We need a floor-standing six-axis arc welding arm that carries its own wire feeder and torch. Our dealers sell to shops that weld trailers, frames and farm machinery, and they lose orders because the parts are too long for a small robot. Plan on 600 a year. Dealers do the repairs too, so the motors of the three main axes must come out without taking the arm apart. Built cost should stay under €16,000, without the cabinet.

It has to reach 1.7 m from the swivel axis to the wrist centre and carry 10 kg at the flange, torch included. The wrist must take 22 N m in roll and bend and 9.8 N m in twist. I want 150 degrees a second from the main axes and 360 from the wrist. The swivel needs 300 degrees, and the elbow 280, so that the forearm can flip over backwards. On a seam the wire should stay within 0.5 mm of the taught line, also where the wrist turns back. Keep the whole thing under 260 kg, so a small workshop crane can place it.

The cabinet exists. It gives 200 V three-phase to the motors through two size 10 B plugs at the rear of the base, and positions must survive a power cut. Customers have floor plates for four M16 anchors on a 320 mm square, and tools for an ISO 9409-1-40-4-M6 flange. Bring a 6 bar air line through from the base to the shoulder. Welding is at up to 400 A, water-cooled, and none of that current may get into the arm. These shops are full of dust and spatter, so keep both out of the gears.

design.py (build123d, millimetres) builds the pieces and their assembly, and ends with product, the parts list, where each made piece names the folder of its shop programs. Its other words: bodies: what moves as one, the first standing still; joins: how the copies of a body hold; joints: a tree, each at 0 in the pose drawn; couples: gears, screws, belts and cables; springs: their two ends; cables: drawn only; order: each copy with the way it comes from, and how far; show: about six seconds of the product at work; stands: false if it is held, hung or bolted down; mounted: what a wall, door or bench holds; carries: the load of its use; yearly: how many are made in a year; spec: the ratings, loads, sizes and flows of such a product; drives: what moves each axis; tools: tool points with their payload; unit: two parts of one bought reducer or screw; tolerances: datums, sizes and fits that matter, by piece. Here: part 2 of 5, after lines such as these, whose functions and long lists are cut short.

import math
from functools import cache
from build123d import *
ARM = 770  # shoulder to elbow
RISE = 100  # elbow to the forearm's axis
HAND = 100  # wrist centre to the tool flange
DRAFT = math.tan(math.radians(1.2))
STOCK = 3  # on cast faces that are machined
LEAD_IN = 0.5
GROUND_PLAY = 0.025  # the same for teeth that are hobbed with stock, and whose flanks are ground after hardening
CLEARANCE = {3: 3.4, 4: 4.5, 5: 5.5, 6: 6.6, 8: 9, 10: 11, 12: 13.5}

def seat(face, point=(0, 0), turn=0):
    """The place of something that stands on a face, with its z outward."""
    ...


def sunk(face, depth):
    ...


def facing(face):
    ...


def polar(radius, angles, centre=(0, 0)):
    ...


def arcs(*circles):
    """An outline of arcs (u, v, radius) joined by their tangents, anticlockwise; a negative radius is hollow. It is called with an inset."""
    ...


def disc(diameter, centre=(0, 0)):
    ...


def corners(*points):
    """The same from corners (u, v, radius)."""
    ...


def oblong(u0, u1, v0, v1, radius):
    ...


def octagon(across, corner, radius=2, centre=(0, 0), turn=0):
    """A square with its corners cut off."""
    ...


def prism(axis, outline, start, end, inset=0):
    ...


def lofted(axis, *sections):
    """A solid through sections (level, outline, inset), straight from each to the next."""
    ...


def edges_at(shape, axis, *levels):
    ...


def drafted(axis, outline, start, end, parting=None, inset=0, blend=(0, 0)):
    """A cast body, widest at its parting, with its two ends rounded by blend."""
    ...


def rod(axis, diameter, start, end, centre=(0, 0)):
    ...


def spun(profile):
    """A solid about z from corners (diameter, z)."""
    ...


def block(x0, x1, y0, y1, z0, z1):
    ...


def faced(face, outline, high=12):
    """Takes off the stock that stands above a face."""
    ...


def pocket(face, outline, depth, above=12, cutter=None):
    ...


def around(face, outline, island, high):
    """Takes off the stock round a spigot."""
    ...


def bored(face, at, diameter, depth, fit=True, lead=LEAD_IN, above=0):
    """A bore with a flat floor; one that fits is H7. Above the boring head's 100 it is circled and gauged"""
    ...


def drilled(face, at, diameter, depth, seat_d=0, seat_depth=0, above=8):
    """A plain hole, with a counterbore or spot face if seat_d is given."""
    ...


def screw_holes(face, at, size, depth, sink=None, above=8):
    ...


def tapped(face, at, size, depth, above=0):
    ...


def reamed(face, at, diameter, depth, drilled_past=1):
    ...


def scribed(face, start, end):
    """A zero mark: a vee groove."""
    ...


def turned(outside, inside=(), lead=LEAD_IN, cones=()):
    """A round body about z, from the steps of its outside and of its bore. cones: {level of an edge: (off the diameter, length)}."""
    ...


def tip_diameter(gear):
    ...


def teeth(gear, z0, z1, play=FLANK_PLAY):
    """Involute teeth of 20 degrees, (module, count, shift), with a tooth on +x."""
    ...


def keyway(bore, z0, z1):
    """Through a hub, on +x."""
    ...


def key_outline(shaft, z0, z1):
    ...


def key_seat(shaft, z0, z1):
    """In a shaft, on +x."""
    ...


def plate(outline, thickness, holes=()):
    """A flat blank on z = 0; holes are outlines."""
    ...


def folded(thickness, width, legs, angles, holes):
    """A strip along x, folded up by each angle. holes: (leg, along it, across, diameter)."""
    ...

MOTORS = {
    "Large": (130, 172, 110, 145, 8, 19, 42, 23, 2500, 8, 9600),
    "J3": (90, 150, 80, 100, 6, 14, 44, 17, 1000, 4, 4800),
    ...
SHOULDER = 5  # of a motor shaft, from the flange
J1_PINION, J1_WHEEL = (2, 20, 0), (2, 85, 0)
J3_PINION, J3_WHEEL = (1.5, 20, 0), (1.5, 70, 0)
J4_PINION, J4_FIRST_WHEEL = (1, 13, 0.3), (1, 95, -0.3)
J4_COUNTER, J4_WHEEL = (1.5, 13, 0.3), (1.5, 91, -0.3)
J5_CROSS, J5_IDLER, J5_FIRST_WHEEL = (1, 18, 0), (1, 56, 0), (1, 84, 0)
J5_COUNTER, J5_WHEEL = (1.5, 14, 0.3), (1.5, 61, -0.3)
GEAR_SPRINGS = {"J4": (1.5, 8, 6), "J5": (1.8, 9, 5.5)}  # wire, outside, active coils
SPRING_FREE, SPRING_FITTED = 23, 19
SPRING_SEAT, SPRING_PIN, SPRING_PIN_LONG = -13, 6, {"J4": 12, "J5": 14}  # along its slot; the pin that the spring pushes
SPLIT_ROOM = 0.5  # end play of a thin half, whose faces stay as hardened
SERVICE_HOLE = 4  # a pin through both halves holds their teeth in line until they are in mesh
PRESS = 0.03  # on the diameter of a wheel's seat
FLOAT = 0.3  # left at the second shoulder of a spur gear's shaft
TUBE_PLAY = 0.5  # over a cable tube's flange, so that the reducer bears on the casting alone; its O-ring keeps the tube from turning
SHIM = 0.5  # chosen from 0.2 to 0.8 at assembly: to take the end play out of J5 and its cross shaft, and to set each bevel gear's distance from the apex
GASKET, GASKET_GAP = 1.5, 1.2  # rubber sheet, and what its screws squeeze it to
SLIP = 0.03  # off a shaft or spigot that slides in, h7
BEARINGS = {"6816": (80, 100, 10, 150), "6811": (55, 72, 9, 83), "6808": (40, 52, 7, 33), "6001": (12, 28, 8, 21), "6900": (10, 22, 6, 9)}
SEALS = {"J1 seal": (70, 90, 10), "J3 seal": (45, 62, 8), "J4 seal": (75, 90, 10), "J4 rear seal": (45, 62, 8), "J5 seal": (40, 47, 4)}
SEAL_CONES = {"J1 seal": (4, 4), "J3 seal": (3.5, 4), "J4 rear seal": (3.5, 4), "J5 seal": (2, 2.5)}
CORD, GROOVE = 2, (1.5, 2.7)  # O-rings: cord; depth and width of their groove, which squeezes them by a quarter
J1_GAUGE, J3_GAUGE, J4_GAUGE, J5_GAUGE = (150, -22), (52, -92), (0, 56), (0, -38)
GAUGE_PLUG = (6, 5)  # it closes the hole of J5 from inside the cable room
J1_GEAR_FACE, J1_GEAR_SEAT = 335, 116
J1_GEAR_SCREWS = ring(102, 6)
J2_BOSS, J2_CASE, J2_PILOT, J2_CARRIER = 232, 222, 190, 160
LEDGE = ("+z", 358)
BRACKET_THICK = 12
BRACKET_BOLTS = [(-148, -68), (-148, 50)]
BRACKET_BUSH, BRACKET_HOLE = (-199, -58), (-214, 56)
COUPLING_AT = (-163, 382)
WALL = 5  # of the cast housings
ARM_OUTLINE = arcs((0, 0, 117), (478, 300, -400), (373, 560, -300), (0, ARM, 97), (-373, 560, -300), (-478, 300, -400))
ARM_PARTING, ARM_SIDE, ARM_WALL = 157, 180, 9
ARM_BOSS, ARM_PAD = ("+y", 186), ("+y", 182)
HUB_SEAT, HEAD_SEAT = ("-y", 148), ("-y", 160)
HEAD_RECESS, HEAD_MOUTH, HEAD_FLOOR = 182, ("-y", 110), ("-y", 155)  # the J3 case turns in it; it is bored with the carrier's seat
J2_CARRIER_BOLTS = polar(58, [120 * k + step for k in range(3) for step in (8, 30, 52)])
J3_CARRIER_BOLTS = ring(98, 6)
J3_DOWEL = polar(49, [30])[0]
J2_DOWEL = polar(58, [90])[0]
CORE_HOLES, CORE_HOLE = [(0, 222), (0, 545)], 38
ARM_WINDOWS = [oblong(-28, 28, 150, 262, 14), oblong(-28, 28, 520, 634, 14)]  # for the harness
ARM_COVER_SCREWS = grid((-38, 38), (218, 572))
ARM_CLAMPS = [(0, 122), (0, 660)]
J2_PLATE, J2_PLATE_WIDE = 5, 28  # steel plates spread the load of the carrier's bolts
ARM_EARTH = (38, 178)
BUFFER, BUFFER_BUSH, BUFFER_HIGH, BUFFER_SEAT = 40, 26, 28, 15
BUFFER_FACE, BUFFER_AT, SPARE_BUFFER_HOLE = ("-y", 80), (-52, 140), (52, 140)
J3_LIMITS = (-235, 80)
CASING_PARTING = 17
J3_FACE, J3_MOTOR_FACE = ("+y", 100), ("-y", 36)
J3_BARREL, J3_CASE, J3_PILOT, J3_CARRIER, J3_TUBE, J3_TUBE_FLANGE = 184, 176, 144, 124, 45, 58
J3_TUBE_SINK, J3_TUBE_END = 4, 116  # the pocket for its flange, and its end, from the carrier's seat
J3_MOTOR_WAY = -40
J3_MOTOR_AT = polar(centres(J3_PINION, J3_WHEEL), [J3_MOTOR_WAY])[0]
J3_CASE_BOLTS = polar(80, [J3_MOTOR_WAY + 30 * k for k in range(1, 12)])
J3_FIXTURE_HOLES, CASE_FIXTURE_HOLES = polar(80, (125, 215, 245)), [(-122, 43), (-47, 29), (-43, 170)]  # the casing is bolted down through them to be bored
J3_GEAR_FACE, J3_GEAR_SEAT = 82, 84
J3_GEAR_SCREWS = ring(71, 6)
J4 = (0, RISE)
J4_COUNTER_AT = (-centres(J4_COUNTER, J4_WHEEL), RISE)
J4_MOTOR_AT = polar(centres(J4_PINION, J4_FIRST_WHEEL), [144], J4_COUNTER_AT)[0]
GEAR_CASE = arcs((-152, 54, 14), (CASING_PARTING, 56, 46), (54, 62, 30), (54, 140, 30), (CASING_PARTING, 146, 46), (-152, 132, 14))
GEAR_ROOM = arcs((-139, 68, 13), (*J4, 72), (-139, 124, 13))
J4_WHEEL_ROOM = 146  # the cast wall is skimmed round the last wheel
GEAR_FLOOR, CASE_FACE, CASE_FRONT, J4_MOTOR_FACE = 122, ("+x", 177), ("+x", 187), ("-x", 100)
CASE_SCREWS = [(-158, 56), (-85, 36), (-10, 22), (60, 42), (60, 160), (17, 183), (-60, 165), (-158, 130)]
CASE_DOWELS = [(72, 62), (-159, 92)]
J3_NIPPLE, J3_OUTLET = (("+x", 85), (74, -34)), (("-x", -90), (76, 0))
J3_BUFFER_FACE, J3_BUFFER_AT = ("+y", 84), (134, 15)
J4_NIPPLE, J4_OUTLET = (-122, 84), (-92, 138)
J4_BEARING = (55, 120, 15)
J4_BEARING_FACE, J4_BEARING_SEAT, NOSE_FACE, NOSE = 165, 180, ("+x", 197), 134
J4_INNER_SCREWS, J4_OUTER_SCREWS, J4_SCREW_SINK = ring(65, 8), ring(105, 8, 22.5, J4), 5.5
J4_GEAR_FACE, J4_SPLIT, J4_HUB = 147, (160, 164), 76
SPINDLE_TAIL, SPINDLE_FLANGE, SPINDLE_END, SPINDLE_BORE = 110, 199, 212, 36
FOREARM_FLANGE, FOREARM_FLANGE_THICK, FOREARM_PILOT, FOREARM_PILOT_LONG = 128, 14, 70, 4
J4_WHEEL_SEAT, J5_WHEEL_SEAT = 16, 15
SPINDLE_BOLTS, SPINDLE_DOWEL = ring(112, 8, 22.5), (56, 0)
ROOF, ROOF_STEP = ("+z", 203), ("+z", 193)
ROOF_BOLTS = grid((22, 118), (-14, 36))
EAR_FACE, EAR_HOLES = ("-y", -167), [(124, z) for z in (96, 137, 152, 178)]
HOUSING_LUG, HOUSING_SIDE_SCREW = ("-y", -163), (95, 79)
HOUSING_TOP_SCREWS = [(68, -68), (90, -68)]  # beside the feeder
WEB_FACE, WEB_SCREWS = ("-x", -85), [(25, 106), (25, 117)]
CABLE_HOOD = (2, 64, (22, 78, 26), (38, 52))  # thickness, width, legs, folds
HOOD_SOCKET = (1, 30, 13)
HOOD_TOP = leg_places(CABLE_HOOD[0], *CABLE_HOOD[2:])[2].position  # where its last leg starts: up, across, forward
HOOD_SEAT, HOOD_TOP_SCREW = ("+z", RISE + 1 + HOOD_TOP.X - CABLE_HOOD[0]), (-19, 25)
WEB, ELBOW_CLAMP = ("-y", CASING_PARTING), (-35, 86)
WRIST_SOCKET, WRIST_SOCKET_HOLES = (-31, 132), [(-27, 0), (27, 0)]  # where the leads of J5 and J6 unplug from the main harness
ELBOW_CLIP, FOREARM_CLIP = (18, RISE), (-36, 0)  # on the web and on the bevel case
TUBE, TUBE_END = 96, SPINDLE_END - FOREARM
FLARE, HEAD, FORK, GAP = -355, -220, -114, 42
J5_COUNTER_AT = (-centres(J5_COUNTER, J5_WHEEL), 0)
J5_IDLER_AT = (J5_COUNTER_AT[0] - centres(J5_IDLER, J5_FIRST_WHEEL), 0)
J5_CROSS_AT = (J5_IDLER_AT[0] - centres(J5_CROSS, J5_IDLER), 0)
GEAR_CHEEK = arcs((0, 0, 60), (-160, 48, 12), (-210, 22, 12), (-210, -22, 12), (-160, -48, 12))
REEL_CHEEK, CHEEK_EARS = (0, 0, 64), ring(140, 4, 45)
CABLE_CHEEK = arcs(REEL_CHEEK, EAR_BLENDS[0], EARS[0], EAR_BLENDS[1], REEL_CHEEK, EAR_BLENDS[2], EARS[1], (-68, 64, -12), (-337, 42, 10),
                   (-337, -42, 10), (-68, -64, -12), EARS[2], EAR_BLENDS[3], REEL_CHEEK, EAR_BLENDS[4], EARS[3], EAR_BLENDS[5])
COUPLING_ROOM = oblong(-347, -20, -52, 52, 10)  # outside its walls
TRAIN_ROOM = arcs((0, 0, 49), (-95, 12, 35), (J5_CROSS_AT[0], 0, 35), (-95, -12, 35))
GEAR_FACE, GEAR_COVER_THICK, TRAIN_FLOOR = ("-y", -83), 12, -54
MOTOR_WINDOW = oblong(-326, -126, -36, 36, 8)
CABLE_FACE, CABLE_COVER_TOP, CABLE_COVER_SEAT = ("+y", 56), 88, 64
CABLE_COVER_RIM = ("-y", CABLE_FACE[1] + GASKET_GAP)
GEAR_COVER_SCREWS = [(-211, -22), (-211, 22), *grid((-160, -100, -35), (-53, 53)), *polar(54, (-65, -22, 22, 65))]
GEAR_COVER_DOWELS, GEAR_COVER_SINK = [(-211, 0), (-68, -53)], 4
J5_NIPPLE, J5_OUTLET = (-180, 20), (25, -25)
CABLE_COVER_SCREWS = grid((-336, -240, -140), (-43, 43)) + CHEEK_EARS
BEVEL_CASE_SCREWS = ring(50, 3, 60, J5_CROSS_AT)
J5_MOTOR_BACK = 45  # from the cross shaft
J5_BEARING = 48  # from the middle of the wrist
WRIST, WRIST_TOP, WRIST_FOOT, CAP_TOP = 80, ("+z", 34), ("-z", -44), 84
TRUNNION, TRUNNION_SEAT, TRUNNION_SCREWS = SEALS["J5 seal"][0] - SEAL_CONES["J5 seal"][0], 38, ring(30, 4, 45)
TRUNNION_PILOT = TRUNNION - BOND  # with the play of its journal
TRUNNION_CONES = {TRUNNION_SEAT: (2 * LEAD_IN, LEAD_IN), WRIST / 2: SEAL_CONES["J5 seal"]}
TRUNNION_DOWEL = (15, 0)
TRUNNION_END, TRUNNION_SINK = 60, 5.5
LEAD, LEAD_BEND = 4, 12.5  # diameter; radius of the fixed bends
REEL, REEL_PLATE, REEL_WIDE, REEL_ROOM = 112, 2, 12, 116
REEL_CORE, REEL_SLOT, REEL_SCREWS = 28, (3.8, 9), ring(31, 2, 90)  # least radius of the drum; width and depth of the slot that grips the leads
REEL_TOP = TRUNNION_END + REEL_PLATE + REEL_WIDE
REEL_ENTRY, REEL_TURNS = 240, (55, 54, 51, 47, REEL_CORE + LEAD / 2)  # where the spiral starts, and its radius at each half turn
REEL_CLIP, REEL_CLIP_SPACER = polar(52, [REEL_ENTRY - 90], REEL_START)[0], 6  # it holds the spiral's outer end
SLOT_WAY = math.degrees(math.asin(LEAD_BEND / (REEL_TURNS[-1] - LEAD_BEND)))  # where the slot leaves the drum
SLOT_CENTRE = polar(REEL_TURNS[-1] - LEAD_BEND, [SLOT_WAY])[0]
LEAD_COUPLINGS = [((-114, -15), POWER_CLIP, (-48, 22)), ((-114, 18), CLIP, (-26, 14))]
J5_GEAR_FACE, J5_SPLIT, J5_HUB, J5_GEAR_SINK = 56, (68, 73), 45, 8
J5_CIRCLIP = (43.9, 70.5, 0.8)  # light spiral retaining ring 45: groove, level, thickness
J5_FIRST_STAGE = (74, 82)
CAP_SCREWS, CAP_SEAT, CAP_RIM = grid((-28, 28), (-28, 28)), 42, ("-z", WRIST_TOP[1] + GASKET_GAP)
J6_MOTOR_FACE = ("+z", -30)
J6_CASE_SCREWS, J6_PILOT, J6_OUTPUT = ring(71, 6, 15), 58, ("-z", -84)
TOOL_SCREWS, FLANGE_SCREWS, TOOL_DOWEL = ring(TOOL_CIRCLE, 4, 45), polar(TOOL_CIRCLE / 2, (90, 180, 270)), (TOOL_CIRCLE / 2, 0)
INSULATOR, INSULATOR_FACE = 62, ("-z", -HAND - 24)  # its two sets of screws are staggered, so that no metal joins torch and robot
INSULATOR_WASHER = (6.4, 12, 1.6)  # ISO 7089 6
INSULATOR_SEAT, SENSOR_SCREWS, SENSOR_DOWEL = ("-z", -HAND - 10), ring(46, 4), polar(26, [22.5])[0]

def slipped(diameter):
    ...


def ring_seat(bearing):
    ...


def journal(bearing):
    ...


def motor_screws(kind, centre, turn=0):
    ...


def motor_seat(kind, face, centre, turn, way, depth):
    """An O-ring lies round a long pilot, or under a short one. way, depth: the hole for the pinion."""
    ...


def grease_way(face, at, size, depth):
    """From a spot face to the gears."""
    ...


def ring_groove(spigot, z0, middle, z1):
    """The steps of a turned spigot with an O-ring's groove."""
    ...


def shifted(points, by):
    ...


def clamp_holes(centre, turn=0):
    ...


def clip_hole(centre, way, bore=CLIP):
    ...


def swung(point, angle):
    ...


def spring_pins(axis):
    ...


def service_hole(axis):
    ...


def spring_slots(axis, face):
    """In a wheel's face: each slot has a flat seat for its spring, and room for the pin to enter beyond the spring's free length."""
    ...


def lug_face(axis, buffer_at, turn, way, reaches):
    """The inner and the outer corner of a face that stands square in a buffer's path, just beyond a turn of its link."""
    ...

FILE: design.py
def make_rear_bracket():
    with BuildPart() as bracket:
        plate(oblong(-228, -134, -86, 66, 6), BRACKET_THICK, [disc(23.6, BRACKET_BUSH)])
        top = ("+z", BRACKET_THICK)
        bored(top, [BRACKET_BUSH], 24, BRACKET_THICK + 0.5)
        screw_holes(top, BRACKET_BOLTS, 8, BRACKET_THICK + 1)
        drilled(top, [BRACKET_HOLE], 5, BRACKET_THICK + 1)
    return bracket.part


def make_bracket_bush():
    with BuildPart() as bush:
        turned([(24 - SLIP, 0, BRACKET_THICK), (38, BRACKET_THICK, BRACKET_THICK + 4)], [(19, 0, BRACKET_THICK + 4)], 1)
    return bush.part


def make_coupling_lug():
    with BuildPart() as lug:
        high = COUPLING_AT[1] - LEDGE[1] - BRACKET_THICK
        plate(corners((-12, 0, 1), (12, 0, 1), (12, high + 12, 8), (-12, high + 12, 8)), 5, [disc(12.5, (0, high))])
    return lug.part


def make_j1_gear():
    with BuildPart() as gear:
        turned([(tip_diameter(J1_WHEEL), -3, 11), (85, 11, 18 - FLOAT), (journal("6816"), 18 - FLOAT, 28)], [(J1_GEAR_SEAT, -3, 0), (73, 0, 28)])
        screw_holes(("+z", 11), J1_GEAR_SCREWS, 6, 12, above=1)
        teeth(J1_WHEEL, -3, 11)
    return gear.part


def make_j1_pinion():
    with BuildPart() as pinion:
        turned([(32, SHOULDER, 26), (tip_diameter(J1_PINION), 26, 44)], [(19, SHOULDER, 44)])
        keyway(19, SHOULDER, 44)
        teeth(J1_PINION, 26, 44)
    return pinion.part


HARNESS_CLAMP = (2, 24, (14, 30, 36, 30, 14), (90, -90, -90, 90))


def make_harness_clamp():
    with BuildPart() as clamp:
        folded(*HARNESS_CLAMP, [(0, 7, 0, CLEARANCE[6]), (4, 7, 0, CLEARANCE[6])])
    return clamp.part


# ================================================================ lower arm
def arm_flank(inset):
    """The arm seen from the front: thick at the shoulder, thin round the elbow's reducer."""
    return prism("x", corners((106, -140, 1), (220, -140, 1), (220, 890, 1), (151, 890, 1), (149, 800, 60), (119, 690, 60), (114, 600, 200), (85, 190, 40), (85, 66, 8), (106, 46, 8)), -160, 160, inset)


@cache
def arm_casting():
    with BuildPart() as casting:
        add(lofted("y", (70, ARM_OUTLINE, (ARM_PARTING - 70) * DRAFT), (ARM_PARTING, ARM_OUTLINE, 0), (ARM_SIDE - 13, ARM_OUTLINE, 0.3), (ARM_SIDE, ARM_OUTLINE, 13)))
        fillet(edges_at(casting, "y", ARM_SIDE - 13, ARM_SIDE), 8)
        add(arm_flank(0), mode=Mode.INTERSECT)
        fillet([e for f in casting.faces() if f.normal_at().Y < -0.5 for e in f.edges() if (e @ 0).X * (e @ 1).X > 0], 4)  # the inner side's long edges
        for outline, top in ((disc(172), ARM_BOSS), (disc(128, (0, ARM)), ARM_BOSS), (oblong(-48, 48, 106, 676, 10), ARM_PAD)):
            add(drafted("y", outline, ARM_SIDE - 4, top[1] + STOCK))
        add(drafted("y", oblong(-85, 85, 118, 168, 6), 95, BUFFER_FACE[1] - 2))
        rear, front = (lug_face((0, ARM), J3_BUFFER_AT, limit, way, (116, reach)) for limit, way, reach in zip(J3_LIMITS, (-1, 1), (148, 184)))
        add(drafted("y", corners(*rear, (2, rear[1][1] - 12, 3), *front[::-1]), 122, J3_BUFFER_FACE[1] + 6))  # lug for the J3 buffer
        add(drafted("y", disc(232), 60, 105), mode=Mode.SUBTRACT)
        add(drafted("y", disc(202), 90, 139, blend=(0, 4)), mode=Mode.SUBTRACT)
        add(drafted("y", disc(J2_CARRIER - 6), 130, HUB_SEAT[1] - STOCK), mode=Mode.SUBTRACT)
        add(drafted("y", disc(HEAD_RECESS - 2 * STOCK, (0, ARM)), HEAD_MOUTH[1], HEAD_FLOOR[1] - STOCK), mode=Mode.SUBTRACT)
    return casting.part


@cache
def arm_core():
    with BuildPart() as core:
        add(lofted("y", (80, ARM_OUTLINE, ARM_WALL + 2), (ARM_SIDE - 19, ARM_OUTLINE, ARM_WALL), (ARM_SIDE - ARM_WALL, ARM_OUTLINE, ARM_WALL + 10)))
        add(arm_flank(ARM_WALL), mode=Mode.INTERSECT)
        add(prism("y", oblong(-70, 70, 130, 655, 24), 60, 200), mode=Mode.INTERSECT)
        add([rod("y", 32, 60, 112, p) for p in (BUFFER_AT, SPARE_BUFFER_HOLE)], mode=Mode.SUBTRACT)
        add([drafted("y", window, ARM_SIDE - 14, ARM_SIDE + 30) for window in ARM_WINDOWS])
    return core.part


def make_lower_arm():
    with BuildPart() as arm:
        add(arm_casting())
        add(arm_core(), mode=Mode.SUBTRACT)
        faced(ARM_BOSS, disc(180))
        faced(ARM_BOSS, disc(136, (0, ARM)))
        pocket(ARM_PAD, oblong(-62, 62, 92, 690, 11), 0, 4)
        bored(ARM_BOSS, [(0, ARM)], 48, 32, fit=False, lead=1)
        screw_holes(ARM_BOSS, J2_CARRIER_BOLTS, 12, 42)
        screw_holes(ARM_BOSS, shifted(J3_CARRIER_BOLTS, (0, ARM)), 10, 32)
        tapped(ARM_PAD, ARM_COVER_SCREWS, 5, 14)
        tapped(ARM_PAD, [ARM_EARTH], 6, 15)
        tapped(ARM_PAD, [p for c in ARM_CLAMPS for p in clamp_holes(c)], 6, 11)
        reamed(ARM_PAD, shifted([J3_GAUGE], (0, ARM)), 8, 66)
        drilled(ARM_BOSS, [(0, 0)], 5, 42)
        tapped(ARM_BOSS, [(0, 0)], 6, 8)
        bored(("-y", 139), [(0, 0)], J2_CARRIER, HUB_SEAT[1] - 139)
        bored(HEAD_MOUTH, [(0, ARM)], HEAD_RECESS, HEAD_FLOOR[1] - HEAD_MOUTH[1], fit=False, lead=0)
        bored(HEAD_FLOOR, [(0, ARM)], J3_CARRIER, HEAD_SEAT[1] - HEAD_FLOOR[1])
        bored(HEAD_SEAT, [(0, ARM)], J3_TUBE_FLANGE, J3_TUBE_SINK)
        pocket(BUFFER_FACE, oblong(-104, 104, 100, 182, 11), 0, 4)
        tapped(BUFFER_FACE, [BUFFER_AT, SPARE_BUFFER_HOLE], 12, 23)
        scribed(BUFFER_FACE, (0, J2_BOSS / 2), (0, J2_BOSS / 2 + 18))
        reamed(HUB_SEAT, [J2_DOWEL], 10, 13)
        reamed(HEAD_SEAT, shifted([J3_DOWEL], (0, ARM)), 8, 11)
        for hole, wall in zip(CORE_HOLES, (102, 123)):
            bored(("-y", wall - 20), [hole], CORE_HOLE, 20, fit=False, lead=0, above=2)
    return arm.part


def make_j2_pressure_plate():
    with BuildPart() as pressure_plate:
        bolts = J2_CARRIER_BOLTS[:3]
        plate(arcs(*[(*p, J2_PLATE_WIDE / 2) for p in bolts]), J2_PLATE, [disc(CLEARANCE[12], p) for p in bolts])
    return pressure_plate.part


def make_arm_cover():
    with BuildPart() as cover:
        plate(corners((-38, 206, 3), (38, 206, 3), (47, 214, 3), (47, 576, 3), (38, 584, 3), (-38, 584, 3), (-47, 576, 3), (-47, 214, 3)), 2, [disc(CLEARANCE[5], p) for p in ARM_COVER_SCREWS])
    return cover.part


# ================================================================ elbow
@cache
def casing_casting():
    with BuildPart() as casting:
        along = lambda outline, start, end, blend=(0, 0): add(drafted("y", outline, start, end, CASING_PARTING, blend=blend))
        add(prism("x", GEAR_CASE, 100, 190))
        add(drafted("y", oblong(107, CASE_FACE[1] + 2 * STOCK, -20, 220, 4), -190, 110, CASING_PARTING), mode=Mode.INTERSECT)
        along(disc(J3_BARREL + 2), CASING_PARTING, J3_FACE[1] + STOCK)
        along(disc(128, J3_MOTOR_AT), CASING_PARTING, 60, (0, 12))
        along(disc(BUFFER + 4, J3_BUFFER_AT), CASING_PARTING, J3_BUFFER_FACE[1] + STOCK)
        along(disc(24, J3_GAUGE), CASING_PARTING, J3_BUFFER_FACE[1])
        along(oblong(106, 142, 74, 199, 8), EAR_FACE[1] - STOCK, CASING_PARTING)  # ear for the J4 motor
        along(oblong(J4_MOTOR_FACE[1] - 7, 118, 62, 182, 8), HOUSING_LUG[1] - 2, CASING_PARTING)
        along(oblong(82, 104, 62, 88, 8), HOUSING_LUG[1] - 2, CASING_PARTING)
        along(oblong(54, 116, 40, 197, 12), -52, 74, (4, 8))  # neck round the spindle
        along(oblong(16, 70, 60, 196, 12), CASING_PARTING, 60, (0, 6))
        along(corners((2, 180, 4), (60, 180, 4), (60, 150, 4), (136, 150, 4), (136, ROOF[1] + STOCK, 4), (2, ROOF[1] + STOCK, 4)), -28, 58)
        along(corners((-88, 10, 4), (30, 10, 4), (30, 190, 4), (-28, 190, 8), (-88, 116, 8)), CASING_PARTING, 33)  # web behind it
        along(oblong(58, 100, 176, 198, 4), -77, CASING_PARTING)  # lug for the housing
    return casting.part


@cache
def casing_cores():
    with BuildPart() as gears:
        add(prism("x", GEAR_ROOM, GEAR_FLOOR + 1, CASE_FACE[1] + 30))
        add(rod("x", 78, 80, 106, J4))
        add(rod("x", 54, 100, 130, J4))
        add(rod("x", 66, 40, 90, J4))
        add(rod("x", 72, 28, 56, J4))
        add(prism("y", oblong(28, 53, RISE - 36, 170, 6), -70, 0))
        add(prism("y", oblong(28, 89, 148, 179, 8), -70, 50))
    with BuildPart() as barrel:
        add(drafted("y", disc(112), 70, J3_FACE[1] + 28))
        add(drafted("y", disc(43), 80, -10))
    with BuildPart() as pockets:
        add(drafted("y", disc(106, J3_MOTOR_AT), -10, J3_MOTOR_FACE[1] - STOCK) & block(-50, 150, -10, 50, -150, 30))
        add([drafted("y", disc(34, p), -10, 56, blend=(0, 6)) for p in polar(61, (40, 78, 116, 155, 195, 235))])
        add(drafted("y", disc(160), -10, CASING_PARTING) & block(-90, 90, -10, 50, -90, 38))
    return gears.part, barrel.part + pockets.part


def make_elbow_casing():
    with BuildPart() as casing:
        add(casing_casting())
        add(casing_cores(), mode=Mode.SUBTRACT)
        faced(J3_FACE, disc(J3_BARREL + 10), 4)
        bored(J3_FACE, [(0, 0)], J3_PILOT, 7)
        bored(sunk(J3_FACE, 7), [(0, 0)], 116, 27, fit=False, lead=0)
        bored(("+y", 66), [(0, 0)], ring_seat("6811"), 9)
        bored(("+y", 57), [(0, 0)], SEALS["J3 seal"][1], 9)
        bored(("+y", 48), [(0, 0)], 49, 33, fit=False, lead=0)
        tapped(J3_FACE, J3_CASE_BOLTS, 6, 14)
        screw_holes(J3_FACE, J3_FIXTURE_HOLES, 8, J3_FACE[1] - CASING_PARTING + 1)
        bored(sunk(J3_BUFFER_FACE, -STOCK), [J3_BUFFER_AT], BUFFER + 8, STOCK, fit=False, lead=0, above=1)
        tapped(J3_BUFFER_FACE, [J3_BUFFER_AT], 12, 23)
        reamed(J3_BUFFER_FACE, [J3_GAUGE], 8, 12)
        faced(CASE_FACE, oblong(-180, 100, 0, 200, 5))
        bored(CASE_FACE, [J4], J4_WHEEL_ROOM, CASE_FACE[1] - J4_GEAR_FACE + 5, fit=False, lead=0)
        bored(("+x", GEAR_FLOOR + 1), [J4], SEALS["J4 rear seal"][1], SEALS["J4 rear seal"][2] + 1)
        bored(("+x", GEAR_FLOOR + 1), [J4_COUNTER_AT], ring_seat("6001"), 9)
        bored(("+x", GEAR_FLOOR - 8), [J4_COUNTER_AT], 22, 1, fit=False, lead=0)
        tapped(CASE_FACE, CASE_SCREWS, 5, 12)
        reamed(CASE_FACE, CASE_DOWELS, 6, 9)
        screw_holes(CASE_FACE, CASE_FIXTURE_HOLES, 6, 90)
        grease_way(*J3_NIPPLE, 6, 35)
        pocket(EAR_FACE, oblong(100, 165, 60, 215, 11), 0, 4)
        pocket(HOUSING_LUG, oblong(60, 106, 45, 200, 11), 0, 4)
        bored(("-y", CASING_PARTING), [J3_MOTOR_AT], 114, J3_MOTOR_FACE[1] - CASING_PARTING, fit=False, lead=0, above=1)
        motor_seat("J3", J3_MOTOR_FACE, J3_MOTOR_AT, J3_MOTOR_WAY, 38, 57)
        tapped(WEB, [clip_hole(ELBOW_CLIP, 90)], 5, 11)
        tapped(WEB, clamp_holes(ELBOW_CLAMP), 6, 11)
        tapped(WEB, shifted(WRIST_SOCKET_HOLES, WRIST_SOCKET), 4, 9)
        tapped(EAR_FACE, EAR_HOLES, 5, 7)
        tapped(HOUSING_LUG, [HOUSING_SIDE_SCREW], 6, 11)
        y, z = J4_MOTOR_AT
        pocket(J4_MOTOR_FACE, oblong(y - 56, y + 44, z - 42, z + 62, 11), 0, 20)
        motor_seat("J4", J4_MOTOR_FACE, J4_MOTOR_AT, 0, 25, 28)
        grease_way(*J3_OUTLET, 8, 34)
        pocket(WEB_FACE, oblong(0, 50, 60, 140, 11), 0, 5)
        tapped(WEB_FACE, WEB_SCREWS, 4, 9)
        faced(ROOF, oblong(-10, 150, -40, 70, 5), 4)
        pocket(ROOF_STEP, oblong(40, 106, -90, -28.5, 4.5), 0, 8)
        pocket(HOOD_SEAT, oblong(-50, 0, 0, 50, 4.5), 0, 8)
        tapped(HOOD_SEAT, [HOOD_TOP_SCREW], 4, 9)
        tapped(ROOF, ROOF_BOLTS, 8, 13)
        tapped(ROOF_STEP, HOUSING_TOP_SCREWS, 4, 9)
    return casing.part


@cache
def case_cover_casting():
    with BuildPart() as casting:
        parting, back, front = CASE_FRONT[1] + STOCK, J4_BEARING_FACE - 2, NOSE_FACE[1] + STOCK
        add(drafted("x", GEAR_CASE, parting, CASE_FACE[1] - STOCK))
        add(drafted("x", disc(NOSE, J4), CASE_FACE[1], back))
        add(drafted("x", disc(42, J4_COUNTER_AT), CASE_FACE[1], back))
        add(drafted("x", disc(NOSE, J4), parting, front))
        add(drafted("x", disc(J4_BEARING[1] - 2 * STOCK, J4), back - 1, J4_BEARING_SEAT - STOCK, blend=(0, 3)), mode=Mode.SUBTRACT)
        add([drafted("x", disc(78, J4), end, parting) for end in (2 * parting - front - 4, front + 4)], mode=Mode.SUBTRACT)
    return casting.part

def make_case_cover():
    with BuildPart() as cover:
        add(case_cover_casting())
        inner, joint, whole = ("-x", J4_BEARING_FACE), ("-x", CASE_FACE[1]), oblong(-184, 102, -8, 210, 11)
        faced(NOSE_FACE, disc(NOSE + 10, J4), 4)
        around(CASE_FRONT, whole, arcs(*[(side, RISE, NOSE / 2 + 1) for side in (-0.5, 0.5)]), 14)
        bored(NOSE_FACE, [J4], SEALS["J4 seal"][1], SEALS["J4 seal"][2])
        reamed(NOSE_FACE, shifted([J4_GAUGE], J4), 5, 7)
        tapped(CASE_FRONT, [J4_NIPPLE], 6, 16)
        tapped(CASE_FRONT, [J4_OUTLET], 8, 16)
        screw_holes(CASE_FRONT, CASE_SCREWS, 5, 14)
        faced(inner, oblong(-110, 80, 20, 180, 5), 4)
        around(joint, whole, arcs((*J4, NOSE / 2 + 1), (*J4_COUNTER_AT, 22)), 16)
        bored(inner, [J4], J4_BEARING[1], J4_BEARING[2])
        bored(sunk(inner, J4_BEARING[2]), [J4], 88, 1, fit=False, lead=0)
        bored(inner, [J4_COUNTER_AT], ring_seat("6001"), 9)
        bored(sunk(inner, 9), [J4_COUNTER_AT], 22, 1, fit=False, lead=0)
        bored(joint, [J4_MOTOR_AT], ring_seat("6900"), 6)
        bored(sunk(joint, 6), [J4_MOTOR_AT], 17, 1, fit=False, lead=0)
        tapped(sunk(inner, J4_BEARING[2]), J4_OUTER_SCREWS, 5, 12)
        reamed(joint, CASE_DOWELS, 6, 7)
    return cover.part


ELBOW_RIM, ELBOW_CREASE, ELBOW_SIDE = 15, -122, -168
ELBOW_WIDE = arcs((2, -12, 88), (104, -90, 10), (105, 188, 10), (-26, 138, 60))
ELBOW_NARROW = arcs((-28, 14, 54), (103, -30, 10), (104, 185, 10), (-34, 147, 46.5))


def elbow_form(inset, rim):
    with BuildPart() as form:
        flare = (rim - ELBOW_CREASE) * DRAFT if not inset else 0
        add(lofted("y", (rim, ELBOW_WIDE, inset - flare), (ELBOW_CREASE + inset / 2, ELBOW_WIDE, inset), (ELBOW_SIDE + inset, ELBOW_NARROW, 0.9 * inset)))
        if not inset:
            fillet(edges_at(form, "y", ELBOW_SIDE), 4)
    return form.part


@cache
def elbow_housing_casting():
    with BuildPart() as casting:
        add(elbow_form(0, ELBOW_RIM))
        add(drafted("y", oblong(-90, -84, 70, RISE + 6, 2), ELBOW_RIM, -34) & prism("x", oblong(-32, ELBOW_RIM + 8, 77, RISE + 8, 6), -95, -80))  # pad under the hood
    return casting.part


@cache
def elbow_housing_core():
    with BuildPart() as core:
        add(elbow_form(WALL, ELBOW_RIM + 25))
        add(block(105, 130, -180, ELBOW_RIM + 25, 34, 215))
        add(block(105, 130, -130, ELBOW_RIM + 25, 4, 40))
        add(block(-100, 130, -32, ELBOW_RIM + 25, RISE, 215))
    return core.part


def make_elbow_housing():
    with BuildPart() as housing:
        add(elbow_housing_casting())
        add(elbow_housing_core(), mode=Mode.SUBTRACT)
        screw_holes(("-y", ELBOW_SIDE), [HOUSING_SIDE_SCREW], 6, WALL + 1)
        drilled(sunk(ROOF_STEP, -WALL), HOUSING_TOP_SCREWS, CLEARANCE[4], WALL + 1, 9, 0)
    return housing.part


def make_cable_hood():
    with BuildPart() as hood:
        x, y = HOOD_TOP_SCREW
        top = (2, x - WEB_FACE[1] + CABLE_HOOD[0] - HOOD_TOP.Z, 1 - y, CLEARANCE[4])
        folded(*CABLE_HOOD, [(*HOOD_SOCKET, 20.5), top, *[(0, z - RISE - 1, 1 - y, CLEARANCE[4]) for y, z in WEB_SCREWS]])
    return hood.part


def make_j3_tube():
    with BuildPart() as tube:
        foot, end = -J3_TUBE_SINK, J3_TUBE_END
        turned([(J3_TUBE_FLANGE - SLIP, foot, -TUBE_PLAY), *ring_groove(J3_TUBE + 2, -TUBE_PLAY, 5, 9), (J3_TUBE, 9, end)], [(39, foot, end)], cones={end: SEAL_CONES["J3 seal"]})
    return tube.part


def make_j3_gear():
    with BuildPart() as gear:
        turned([(tip_diameter(J3_WHEEL), -3, 14), (59, 14, 16 - FLOAT), (journal("6811"), 16 - FLOAT, 25)], [(J3_GEAR_SEAT, -3, 0), (47, 0, 25)])
        screw_holes(("+z", 14), J3_GEAR_SCREWS, 5, 15, 6, 1)
        teeth(J3_WHEEL, -3, 14)
    return gear.part


def make_j3_pinion():
    with BuildPart() as pinion:
        turned([(24, SHOULDER, 31), (tip_diameter(J3_PINION), 31, 47)], [(14, SHOULDER, 47)])
        keyway(14, SHOULDER, 47)
        teeth(J3_PINION, 31, 47)
    return pinion.part


J4_COUNTER_KEY, J4_COUNTER_BEARING = (127, 143), J4_BEARING_FACE + 1
J4_PINION_BEARING = CASE_FACE[1] - J4_MOTOR_FACE[1]  # in the case cover: it carries the pinion's far end


def make_spindle():
    with BuildPart() as spindle:
        face, floor = ("+z", SPINDLE_END), SPINDLE_END - FOREARM_PILOT_LONG - 0.5
        steps = [(SEALS["J4 rear seal"][0], SPINDLE_TAIL, J4_GEAR_FACE + 1), (J4_BEARING[0] - SLIP, J4_GEAR_FACE + 1, J4_BEARING_SEAT), (SEALS["J4 seal"][0], J4_BEARING_SEAT, SPINDLE_FLANGE), (FOREARM_FLANGE, SPINDLE_FLANGE, SPINDLE_END)]
        turned(steps, [(SPINDLE_BORE, SPINDLE_TAIL, floor), (FOREARM_PILOT, floor, SPINDLE_END)], cones={SPINDLE_TAIL: SEAL_CONES["J4 rear seal"]})
        tapped(face, SPINDLE_BOLTS, 6, SPINDLE_END - SPINDLE_FLANGE + 2)
        reamed(face, [SPINDLE_DOWEL], 6, 9)
        reamed(face, [J4_GAUGE], 5, SPINDLE_END - SPINDLE_FLANGE + 1)
        tapped(("-z", J4_BEARING_SEAT), J4_INNER_SCREWS, 5, 10)
    return spindle.part


def make_j4_gear():
    with BuildPart() as gear:
        face, floor = ("+z", J4_SPLIT[0]), J4_GEAR_FACE + J4_SCREW_SINK
        turned([(tip_diameter(J4_WHEEL), J4_GEAR_FACE, face[1]), (J4_HUB - SLIP, face[1], J4_BEARING_FACE)], [(77, J4_GEAR_FACE, floor), (J4_BEARING[0], floor, J4_BEARING_FACE)])
        spring_slots("J4", face)
        drilled(face, service_hole("J4"), SERVICE_HOLE, 14)
        screw_holes(("+z", J4_BEARING_FACE), J4_INNER_SCREWS, 5, J4_BEARING_FACE - floor + 1)
        teeth(J4_WHEEL, J4_GEAR_FACE, face[1])
    return gear.part


def make_j4_split_gear():  # its collar lies against the bearing's inner ring
    with BuildPart() as gear:
        (back, front), collar = J4_SPLIT, J4_BEARING_FACE - SPLIT_ROOM
        turned([(tip_diameter(J4_WHEEL), back, front), (J4_HUB + 7, front, collar)], [(J4_HUB, back, collar)], 0.3)
        reamed(("+z", front), spring_pins("J4"), SPRING_PIN, front - back + 1)
        drilled(("+z", front), service_hole("J4"), SERVICE_HOLE, front - back + 1)
        teeth(J4_WHEEL, back, front)
    return gear.part


@cache
def make_gear_spring(axis):
    with BuildPart() as spring:
        wire, outside, _ = GEAR_SPRINGS[axis]
        add(sleeve(outside - 2 * wire, outside, 0, SPRING_FITTED))
    return spring.part


def make_j4_countershaft():
    with BuildPart() as shaft:
        turned([(journal("6001"), GEAR_FLOOR - 8, GEAR_FLOOR), (15, GEAR_FLOOR, 125), (J4_WHEEL_SEAT + PRESS, 125, 145), (tip_diameter(J4_COUNTER), 145, J4_SPLIT[1]),
                (15, J4_SPLIT[1], J4_COUNTER_BEARING - FLOAT), (journal("6001"), J4_COUNTER_BEARING - FLOAT, J4_COUNTER_BEARING + 8)], lead=0.3)
        key_seat(J4_WHEEL_SEAT, *J4_COUNTER_KEY)
        teeth(J4_COUNTER, 145, J4_SPLIT[1])
    return shaft.part


def make_j4_wheel():
    with BuildPart() as wheel:
        turned([(30, 125, 135), (tip_diameter(J4_FIRST_WHEEL), 135, 145)], [(J4_WHEEL_SEAT, 125, 145)], 0.3)
        keyway(J4_WHEEL_SEAT, 125, 145)
        teeth(J4_FIRST_WHEEL, 135, 145)
    return wheel.part


J4_SET_SCREWS = [(0, 9.5), (0, 16.5)]


def make_j4_pinion():  # the motor's key lies in a slot of its hub
    with BuildPart() as pinion:
        shaft, tip = MOTORS["J4"][5], tip_diameter(J4_PINION)
        turned([(22, SHOULDER, 20.5), (tip, 20.5, 24.5), (10.6, 24.5, 35), (tip, 35, 45.5), (10.8, 45.5, J4_PINION_BEARING - 1), (journal("6900"), J4_PINION_BEARING - 1, J4_PINION_BEARING + 6)], lead=0.3)
        reamed(("-z", SHOULDER), [(0, 0)], shaft, 15.5)
        pocket(("+x", 11), key_outline(shaft, 0, 18.5), 6.5, 0.5, 3)
        tapped(("+y", 11), J4_SET_SCREWS, 4, 7, 0.5)
        teeth(J4_PINION, 35, 45.5)
    return pinion.part


# ================================================================ forearm
def tube_section(diameter):
    """Round, in the eight arcs that grow into the head's facets."""
    return arcs(*[(*p, diameter / 2 - 0.5) for p in polar(0.5, (-157.5, -112.5, -67.5, -22.5, 22.5, 67.5, 112.5, 157.5))])


HEAD_SECTION = arcs((-66, -26, 9), (-40, -49, 9), (0, -29, 31), (44, -40, 9), (44, 40, 9), (0, 29, 31), (-40, 49, 9), (-66, 26, 9))


@cache
def forearm_casting():
    with BuildPart() as casting:
        add(lofted("x", (TUBE_END + 2, tube_section(TUBE), 0), (FLARE, tube_section(TUBE), 0), (HEAD, HEAD_SECTION, 0), (FORK + 20, HEAD_SECTION, 0)))
        slab = oblong(TUBE_END - FOREARM_PILOT_LONG - STOCK, TUBE_END + FOREARM_FLANGE_THICK + STOCK, -100, 100, 5)
        add(rod("x", FOREARM_FLANGE + 4, TUBE_END - 20, TUBE_END + 30) & drafted("y", slab, -90, 90, 0))
        add(drafted("y", GEAR_CHEEK, 0, GEAR_FACE[1] - STOCK, inset=-1))
        add(drafted("y", CABLE_CHEEK, 0, CABLE_FACE[1] + STOCK, inset=-1))
        add(drafted("y", TRAIN_ROOM, GEAR_FACE[1] - 8, TRAIN_FLOOR - STOCK, inset=STOCK - 0.5, blend=(0, 2)), mode=Mode.SUBTRACT)
    return casting.part


def fork_reliefs(wall, half_width):
    """They let the collision sensor pass the fork's root at the ends of J5."""
    x, z = FORK + 4 - wall, 46 - wall / 2
    return [prism("y", corners(*[(x, side * z, 1), (x, side * 85, 1), (x - (85 - z) * 1.2, side * 85, 1)][::side]), -half_width, half_width) for side in (-1, 1)]


@cache
def forearm_cores():
    with BuildPart() as room:
        add(lofted("x", (TUBE_END + 24, tube_section(TUBE), 7), (FLARE, tube_section(TUBE), 7), (HEAD, HEAD_SECTION, 7.5), (FORK - 8, HEAD_SECTION, 7.5)))
        add(block(HEAD + 8, FORK, -80, -GAP - 2, -70, 70), mode=Mode.SUBTRACT)
        add(rod("y", 66, -50, -GAP + STOCK, J5_CROSS_AT), mode=Mode.SUBTRACT)
        add(rod("x", 60, TUBE_END - 40, TUBE_END + 30))
        add(drafted("y", MOTOR_WINDOW, 20, CABLE_FACE[1] + 28))
        add(fork_reliefs(8, 80), mode=Mode.SUBTRACT)
    return room.part, prism("z", oblong(FORK, 85, -GAP, GAP, 8), -85, 85).fuse(*fork_reliefs(0, GAP - 8))


def trunnion_bore(face, shim=0):
    depth = abs(face[1]) - J5_BEARING + shim
    bored(face, [(0, 0)], ring_seat("6808"), depth)
    bored(sunk(face, depth), [(0, 0)], SEALS["J5 seal"][1], 4.5 - shim, lead=0.3)


def train_seats(face, proud):
    """For the bearings of the J5 countershaft and the idler; the floors touch their outer rings only."""
    for at, bearing, relief in ((J5_COUNTER_AT, "6001", 22), (J5_IDLER_AT, "6900", 17)):
        depth = BEARINGS[bearing][2] - proud
        bored(face, [at], ring_seat(bearing), depth)
        bored(sunk(face, depth), [at], relief, 1, fit=False, lead=0)


def make_forearm():
    with BuildPart() as forearm:
        add(forearm_casting())
        add(forearm_cores(), mode=Mode.SUBTRACT)
        pilot, back, wide = slipped(FOREARM_PILOT), FOREARM_FLANGE_THICK, FOREARM_FLANGE + 20
        turned_away = [(0, -20), (wide, -20), (wide, back + 2 * STOCK), (TUBE + 3, back + 2 * STOCK), (TUBE + 3, back), (FOREARM_FLANGE, back), (FOREARM_FLANGE, 0), (pilot, 0),
                       (pilot, LEAD_IN - FOREARM_PILOT_LONG), (pilot - 2 * LEAD_IN, -FOREARM_PILOT_LONG), (0, -FOREARM_PILOT_LONG)]
        add(seat(("+x", TUBE_END)) * spun(turned_away), mode=Mode.SUBTRACT)
        faced(CABLE_FACE, oblong(-360, 70, -70, 70, 5), 4)
        bored(CABLE_FACE, [(0, 0)], 42, 16, fit=False, lead=0)
        trunnion_bore(CABLE_FACE, SHIM)
        bored(("+y", -GAP + STOCK), [J5_CROSS_AT], 68, STOCK, fit=False, lead=0, above=1)
        bored(("+y", -GAP), [J5_CROSS_AT], BEARINGS["6001"][1], 4 + SHIM)
        tapped(CABLE_FACE, [*CABLE_COVER_SCREWS, *[clip_hole(at, 90, bore) for at, bore, _ in LEAD_COUPLINGS], clip_hole(REEL_CLIP, REEL_ENTRY)], 5, 10)
        reamed(CABLE_FACE, [J5_GAUGE], 5, 15)
        tapped(CABLE_FACE, [J5_GAUGE], GAUGE_PLUG[0], GAUGE_PLUG[1] + 1.5)
        faced(GEAR_FACE, oblong(-235, 70, -70, 70, 5), 4)
        pocket(GEAR_FACE, TRAIN_ROOM, TRAIN_FLOOR - GEAR_FACE[1], 1)
        floor = ("-y", TRAIN_FLOOR)
        bored(floor, [(0, 0)], 42, 14, fit=False, lead=0)
        trunnion_bore(floor)
        train_seats(floor, 1)
        bored(floor, [J5_CROSS_AT], 23, 9, fit=False, lead=0)
        screw_holes(floor, BEVEL_CASE_SCREWS, 5, 13, 1, 1)
        tapped(GEAR_FACE, GEAR_COVER_SCREWS, 4, 11)
        reamed(GEAR_FACE, GEAR_COVER_DOWELS, 5, 8)
        screw_holes(("-x", TUBE_END), SPINDLE_BOLTS, 6, FOREARM_FLANGE_THICK + 1, above=0)
        reamed(("-x", TUBE_END), [SPINDLE_DOWEL], 6, FOREARM_FLANGE_THICK + 1)
        reamed(("-x", TUBE_END), [J4_GAUGE], 5, FOREARM_FLANGE_THICK + 1)
    return forearm.part


def make_gear_cover():
    with BuildPart() as cover:
        plate(lambda inset=0: GEAR_CHEEK(inset + 1), GEAR_COVER_THICK)
        outside, inside = ("+z", GEAR_COVER_THICK), ("-z", 0)
        screw_holes(outside, GEAR_COVER_SCREWS, 4, GEAR_COVER_THICK + 1, GEAR_COVER_SINK)
        tapped(outside, [J5_NIPPLE], 6, GEAR_COVER_THICK + 2)
        tapped(outside, [J5_OUTLET], 8, GEAR_COVER_THICK + 3)
        train_seats(inside, 0)
        reamed(inside, GEAR_COVER_DOWELS, 5, 6)
    return cover.part


COVER_PARTING, REEL_ROOM_CAST = CABLE_COVER_RIM[1] - STOCK, disc(REEL_ROOM - 2 * STOCK)


@cache
def cable_cover_casting():
    return lofted("y", (COVER_PARTING, CABLE_CHEEK, 0), (CABLE_COVER_TOP - 7, CABLE_CHEEK, 0.6), (CABLE_COVER_TOP, CABLE_CHEEK, 6))


@cache
def cable_cover_core():
    with BuildPart() as core:
        foot, ceiling = COVER_PARTING - 15, CABLE_COVER_TOP - 4.5
        add(lofted("y", (foot, COUPLING_ROOM, 5.3), (CABLE_COVER_TOP - 8, COUPLING_ROOM, 6.2), (ceiling, COUPLING_ROOM, 8.8)))
        add([drafted("y", boss, CABLE_COVER_TOP, COVER_PARTING) for boss in (arcs(REEL_CHEEK), oblong(-60, 0, -60, 60, 2), *[disc(21, p) for p in CABLE_COVER_SCREWS if p not in CHEEK_EARS])], mode=Mode.SUBTRACT)
        add(drafted("y", REEL_ROOM_CAST, foot, ceiling, COVER_PARTING, blend=(0, 3)))
    return core.part


def make_cable_cover():
    with BuildPart() as cover:
        add(cable_cover_casting())
        add(cable_cover_core(), mode=Mode.SUBTRACT)
        depth = REEL_TOP + REEL_PLATE + 2 - CABLE_COVER_RIM[1]
        faced(CABLE_COVER_RIM, oblong(-360, 70, -70, 70, 5), 4)
        bored(CABLE_COVER_RIM, [(0, 0)], REEL_ROOM, depth, fit=False, lead=1)
        pocket(CABLE_COVER_RIM, arcs(*[(*swung((REEL_TURNS[0] + LEAD / 2 - 7, along), REEL_ENTRY), 7) for along in (-46, 0)]), depth - 1, 1)  # the leads' way in
        drilled(("+y", CABLE_COVER_TOP), CABLE_COVER_SCREWS, CLEARANCE[5], CABLE_COVER_TOP - CABLE_FACE[1], 12, CABLE_COVER_TOP - CABLE_COVER_SEAT)
    return cover.part


def make_cable_cover_gasket():
    with BuildPart() as gasket:
        window = corners((-326, -36, 8), (-130, -36, 8), (-122, -43, 8), (-66, -43, 4), (-66, 43, 4), (-122, 43, 8), (-130, 36, 8), (-326, 36, 8))
        plate(CABLE_CHEEK, GASKET, [window, disc(REEL_ROOM), *[disc(CLEARANCE[5], p) for p in CABLE_COVER_SCREWS]])
    return gasket.part


BEVEL_CASE = (-J5_MOTOR_BACK, 32, -GAP, 32, -32, 32)
BEVEL_CASE_STOCK = [size + more for size, more in zip(BEVEL_CASE, (-1, 0, -1, 1, 0, 0))]


def make_bevel_case():
    with BuildPart() as case:
        add(block(*BEVEL_CASE_STOCK))
        foot, top, back, whole = ("-y", -GAP), ("+y", BEVEL_CASE[3]), ("-x", -J5_MOTOR_BACK), oblong(-50, 50, -50, 50, 2)
        faced(foot, whole)
        bored(foot, [(0, 0)], ring_seat("6001"), 18)
        bored(sunk(foot, 18), [(0, 0)], 23, 4, fit=False, lead=0)
        tapped(foot, shifted(BEVEL_CASE_SCREWS, (-J5_CROSS_AT[0], 0)), 5, 11)
        faced(top, whole)
        bored(top, [(0, 0)], 52, 8)
        bored(sunk(top, 8), [(0, 0)], 50, 45, fit=False, lead=0)
        tapped(top, [clip_hole(FOREARM_CLIP, 90)], 5, 10)
        faced(back, whole)
        motor_seat("J5", back, (0, 0), 0, 20, 24)
    return case.part


# The J5 shafts and gears are drawn along the cross axis, z toward the gear cover and 0 in the middle of the forearm.
J5_CROSS_KEY, J5_COUNTER_KEY, J5_COVER = (11, 23), (75, 81), -GEAR_FACE[1]
J5_CROSS_END, J5_CROSS_BEARINGS = 9.5, (24, 46)  # the bearings' far faces


def make_j5_cross_shaft():
    with BuildPart() as shaft:
        inner, outer = J5_CROSS_BEARINGS
        turned([(12 - SLIP, J5_CROSS_END, inner + 0.5), (12, inner + 0.5, outer), (15, outer, J5_FIRST_STAGE[0]), (tip_diameter(J5_CROSS), *J5_FIRST_STAGE)], lead=0.3)
        tapped(("-z", J5_CROSS_END), [(0, 0)], 4, 10)
        key_seat(12, *J5_CROSS_KEY)
        teeth(J5_CROSS, *J5_FIRST_STAGE, GROUND_PLAY)
    return shaft.part


def make_j5_inner_spacer():
    with BuildPart() as spacer:
        turned([(16, 32, 38)], [(12.2, 32, 38)], 0.2)
    return spacer.part


def make_j5_outer_spacer():
    with BuildPart() as spacer:
        turned([(27.8, 32, 38)], [(24, 32, 38)], 0.2)
    return spacer.part


def make_j5_idler():
    with BuildPart() as idler:
        back, front = J5_FIRST_STAGE
        turned([(journal("6900"), 49, 55), (13, 55, back), (tip_diameter(J5_IDLER), back, front), (13, front, J5_COVER - FLOAT), (journal("6900"), J5_COVER - FLOAT, J5_COVER + 6)], lead=0.3)
        teeth(J5_IDLER, back, front, GROUND_PLAY)
    return idler.part


def make_j5_countershaft():
    with BuildPart() as shaft:
        back = J5_FIRST_STAGE[0]
        turned([(journal("6001"), 47, 55), (15.5, 55, J5_GEAR_FACE), (tip_diameter(J5_COUNTER), J5_GEAR_FACE, back), (J5_WHEEL_SEAT + PRESS, back, J5_COVER - FLOAT), (journal("6001"), J5_COVER - FLOAT, J5_COVER + 8)], lead=0.3)
        key_seat(J5_WHEEL_SEAT, *J5_COUNTER_KEY)
        teeth(J5_COUNTER, J5_GEAR_FACE, back)
    return shaft.part


def make_j5_wheel():
    with BuildPart() as wheel:
        turned([(tip_diameter(J5_FIRST_WHEEL), *J5_FIRST_STAGE)], [(J5_WHEEL_SEAT, *J5_FIRST_STAGE)], 0.3)
        keyway(J5_WHEEL_SEAT, *J5_FIRST_STAGE)
        teeth(J5_FIRST_WHEEL, *J5_FIRST_STAGE, GROUND_PLAY)
    return wheel.part


def trunnion_steps(end):
    """Pilot, journal and shoulder, the same on both sides of the wrist."""
    return [(TRUNNION_PILOT, TRUNNION_SEAT, WRIST / 2), (journal("6808"), WRIST / 2, J5_BEARING + 7), (44, J5_BEARING + 7, end)]


def make_j5_gear():
    with BuildPart() as gear:
        (face, end), (groove_d, low, thick) = J5_SPLIT, J5_CIRCLIP
        hub = [(J5_HUB - SLIP, face, low), (groove_d, low, low + thick + 0.1), (J5_HUB - SLIP, low + thick + 0.1, end)]
        turned([*trunnion_steps(J5_GEAR_FACE), (tip_diameter(J5_WHEEL), J5_GEAR_FACE, face), *hub], [(16, TRUNNION_SEAT, end)], 0.3, TRUNNION_CONES)
        spring_slots("J5", ("+z", face))
        drilled(("+z", face), service_hole("J5"), SERVICE_HOLE, 13)
        screw_holes(("+z", end), TRUNNION_SCREWS, 5, end - TRUNNION_SEAT + 1, J5_GEAR_SINK)
        reamed(("-z", TRUNNION_SEAT), [TRUNNION_DOWEL], 5, 8)
        teeth(J5_WHEEL, J5_GEAR_FACE, face)
    return gear.part


def make_j5_split_gear():  # its circlip lies in a recess
    with BuildPart() as gear:
        (back, front), floor = J5_SPLIT, J5_CIRCLIP[1] - SPLIT_ROOM
        turned([(tip_diameter(J5_WHEEL), back, front)], [(J5_HUB, back, floor), (55, floor, front)], 0.3)
        reamed(("+z", front), spring_pins("J5"), SPRING_PIN, front - back + 1)
        drilled(("+z", front), service_hole("J5"), SERVICE_HOLE, front - back + 1)
        teeth(J5_WHEEL, back, front)
    return gear.part


def make_trunnion():
    with BuildPart() as trunnion:
        face = ("+z", TRUNNION_END)
        turned(trunnion_steps(TRUNNION_END), [(18, TRUNNION_SEAT, TRUNNION_END)], 0.8, TRUNNION_CONES)
        drilled(face, TRUNNION_SCREWS, CLEARANCE[5], 23, 9, TRUNNION_SINK)
        tapped(face, REEL_SCREWS, 4, 10.5)
    return trunnion.part


def make_cable_drum():  # a snail, so that the leads' second turn rises gently over the first
    with BuildPart() as drum:
        top, (wide, deep) = ("+z", REEL_WIDE), REEL_SLOT
        snail = [(0, 0, REEL_CORE), (4, 0, REEL_CORE + 2), (REEL_CORE + 5, 1, 1), (REEL_CORE + 1.2, 3.2, -1)]
        plate(arcs(*[(*swung((u, v), SLOT_WAY), radius) for u, v, radius in snail]), REEL_WIDE, [disc(22)])
        slot = arcs((8, 0, wide / 2), (*SLOT_CENTRE, LEAD_BEND + wide / 2), (*swung((REEL_TURNS[-1], 4), SLOT_WAY), wide / 2), (*SLOT_CENTRE, wide / 2 - LEAD_BEND))
        pocket(top, slot, deep, 0.5, 3)
        screw_holes(top, REEL_SCREWS, 4, REEL_WIDE + 1)
    return drum.part


@cache
def make_reel_plate():  # the gauge pin of J5 passes its side hole
    with BuildPart() as reel_plate:
        plate(disc(REEL), REEL_PLATE, [disc(20.5), disc(12, swung(J5_GAUGE, 180)), *[disc(CLEARANCE[4], p) for p in REEL_SCREWS]])
    return reel_plate.part


# ================================================================ wrist
WRIST_OUTLINE, CAP_ROOM = octagon(WRIST, 12, 4), octagon(70, 23, 5)
WRIST_STOCK = (-WRIST / 2 - 2, WRIST / 2 + 2, -WRIST / 2 - 2, WRIST / 2 + 2, WRIST_FOOT[1] - 1, WRIST_TOP[1] + 1)


def make_wrist_housing():
    with BuildPart() as housing:
        add(block(*WRIST_STOCK))
        whole = oblong(-WRIST, WRIST, -WRIST, WRIST, 11)
        faced(WRIST_TOP, whole)
        around(("+z", -22), whole, WRIST_OUTLINE, 60)
        pocket(WRIST_TOP, oblong(-24, 24, -23, 23, 8.5), WRIST_TOP[1] - J6_MOTOR_FACE[1], 1)
        bored(J6_MOTOR_FACE, [(0, 0)], MOTORS["J6"][2] + 2 * GROOVE[1], GROOVE[0], fit=False, lead=0)
        bored(sunk(J6_MOTOR_FACE, GROOVE[0]), [(0, 0)], MOTORS["J6"][2] - 1, 4, fit=False, lead=1)
        pocket(WRIST_TOP, oblong(-12, 12, 12, 33, 4.5), 14, 1)
        drilled(WRIST_TOP, [(0, 26)], 12, 36)
        tapped(WRIST_TOP, CAP_SCREWS, 4, 10)
        faced(WRIST_FOOT, whole)
        around(("-z", -21), whole, WRIST_OUTLINE, 30)
        bored(WRIST_FOOT, [(0, 0)], J6_PILOT, 3)
        bored(sunk(WRIST_FOOT, 3), [(0, 0)], MOTORS["J6"][2], 12, lead=0)
        tapped(sunk(WRIST_FOOT, 3), motor_screws("J6", (0, 0))[::2], 4, 13)
        tapped(WRIST_FOOT, J6_CASE_SCREWS, 4, 10)
        for way, side in (("+y", 1), ("-y", -1)):
            bored((way, side * WRIST / 2), [(0, 0)], TRUNNION, WRIST / 2 - TRUNNION_SEAT)
            tapped((way, side * TRUNNION_SEAT), TRUNNION_SCREWS, 5, 10)
            if side > 0:
                drilled((way, TRUNNION_SEAT), [(0, 0)], 18, 16)
                reamed((way, WRIST / 2), [J5_GAUGE], 5, 6)
        reamed(("-y", -TRUNNION_SEAT), [TRUNNION_DOWEL], 5, 8)
    return housing.part


@cache
def wrist_cap_casting():
    return lofted("z", (CAP_RIM[1] - STOCK, WRIST_OUTLINE, 0), (CAP_TOP - 6, WRIST_OUTLINE, 1), (CAP_TOP, WRIST_OUTLINE, 6))


@cache
def wrist_cap_core():
    return drafted("z", CAP_ROOM, CAP_RIM[1] - 20, CAP_TOP - 5, CAP_RIM[1] - STOCK, blend=(0, 3))


def make_wrist_cap():
    with BuildPart() as cap:
        add(wrist_cap_casting())
        add(wrist_cap_core(), mode=Mode.SUBTRACT)
        faced(CAP_RIM, oblong(-50, 50, -50, 50, 5), 4)
        screw_holes(("+z", CAP_TOP), CAP_SCREWS, 4, CAP_TOP - WRIST_TOP[1] + 1, CAP_TOP - CAP_SEAT)
    return cap.part


def make_wrist_cap_gasket():
    with BuildPart() as gasket:
        plate(WRIST_OUTLINE, GASKET, [CAP_ROOM, *[disc(CLEARANCE[4], p) for p in CAP_SCREWS]])
    return gasket.part

def make_tool_flange():
    with BuildPart() as flange:
        face = ("-z", -HAND)
        turned([(50 - SLIP, -HAND, -HAND + 6), (58, -HAND + 6, J6_OUTPUT[1])], [(25, -HAND, -HAND + 6), (20, -HAND + 6, J6_OUTPUT[1])])
        screw_holes(face, FLANGE_SCREWS, 4, 17, 5)
        tapped(face, TOOL_SCREWS, 6, 12)
        reamed(face, [TOOL_DOWEL], 6, 17)
        scribed(facing(J6_OUTPUT), (24, 0), (31, 0))
    return flange.part


def make_insulating_flange():  # ISO 9409-1-40-4-M6 toward the robot
    with BuildPart() as flange:
        face = INSULATOR_FACE[1]
        turned([(25 - SLIP, face - 4, face), (INSULATOR, face, -HAND), (25 - SLIP, -HAND, 5 - HAND)])
        drilled(INSULATOR_FACE, TOOL_SCREWS, CLEARANCE[6], 1 - HAND - face, INSULATOR_WASHER[1] + 1, INSULATOR_SEAT[1] - face)
        tapped(INSULATOR_FACE, SENSOR_SCREWS, 6, 12)
        reamed(INSULATOR_FACE, [SENSOR_DOWEL], 4, 6)
        reamed(("+z", -HAND), [TOOL_DOWEL], 6, 5)
    return flange.part


HOLDER_SLIT = 5
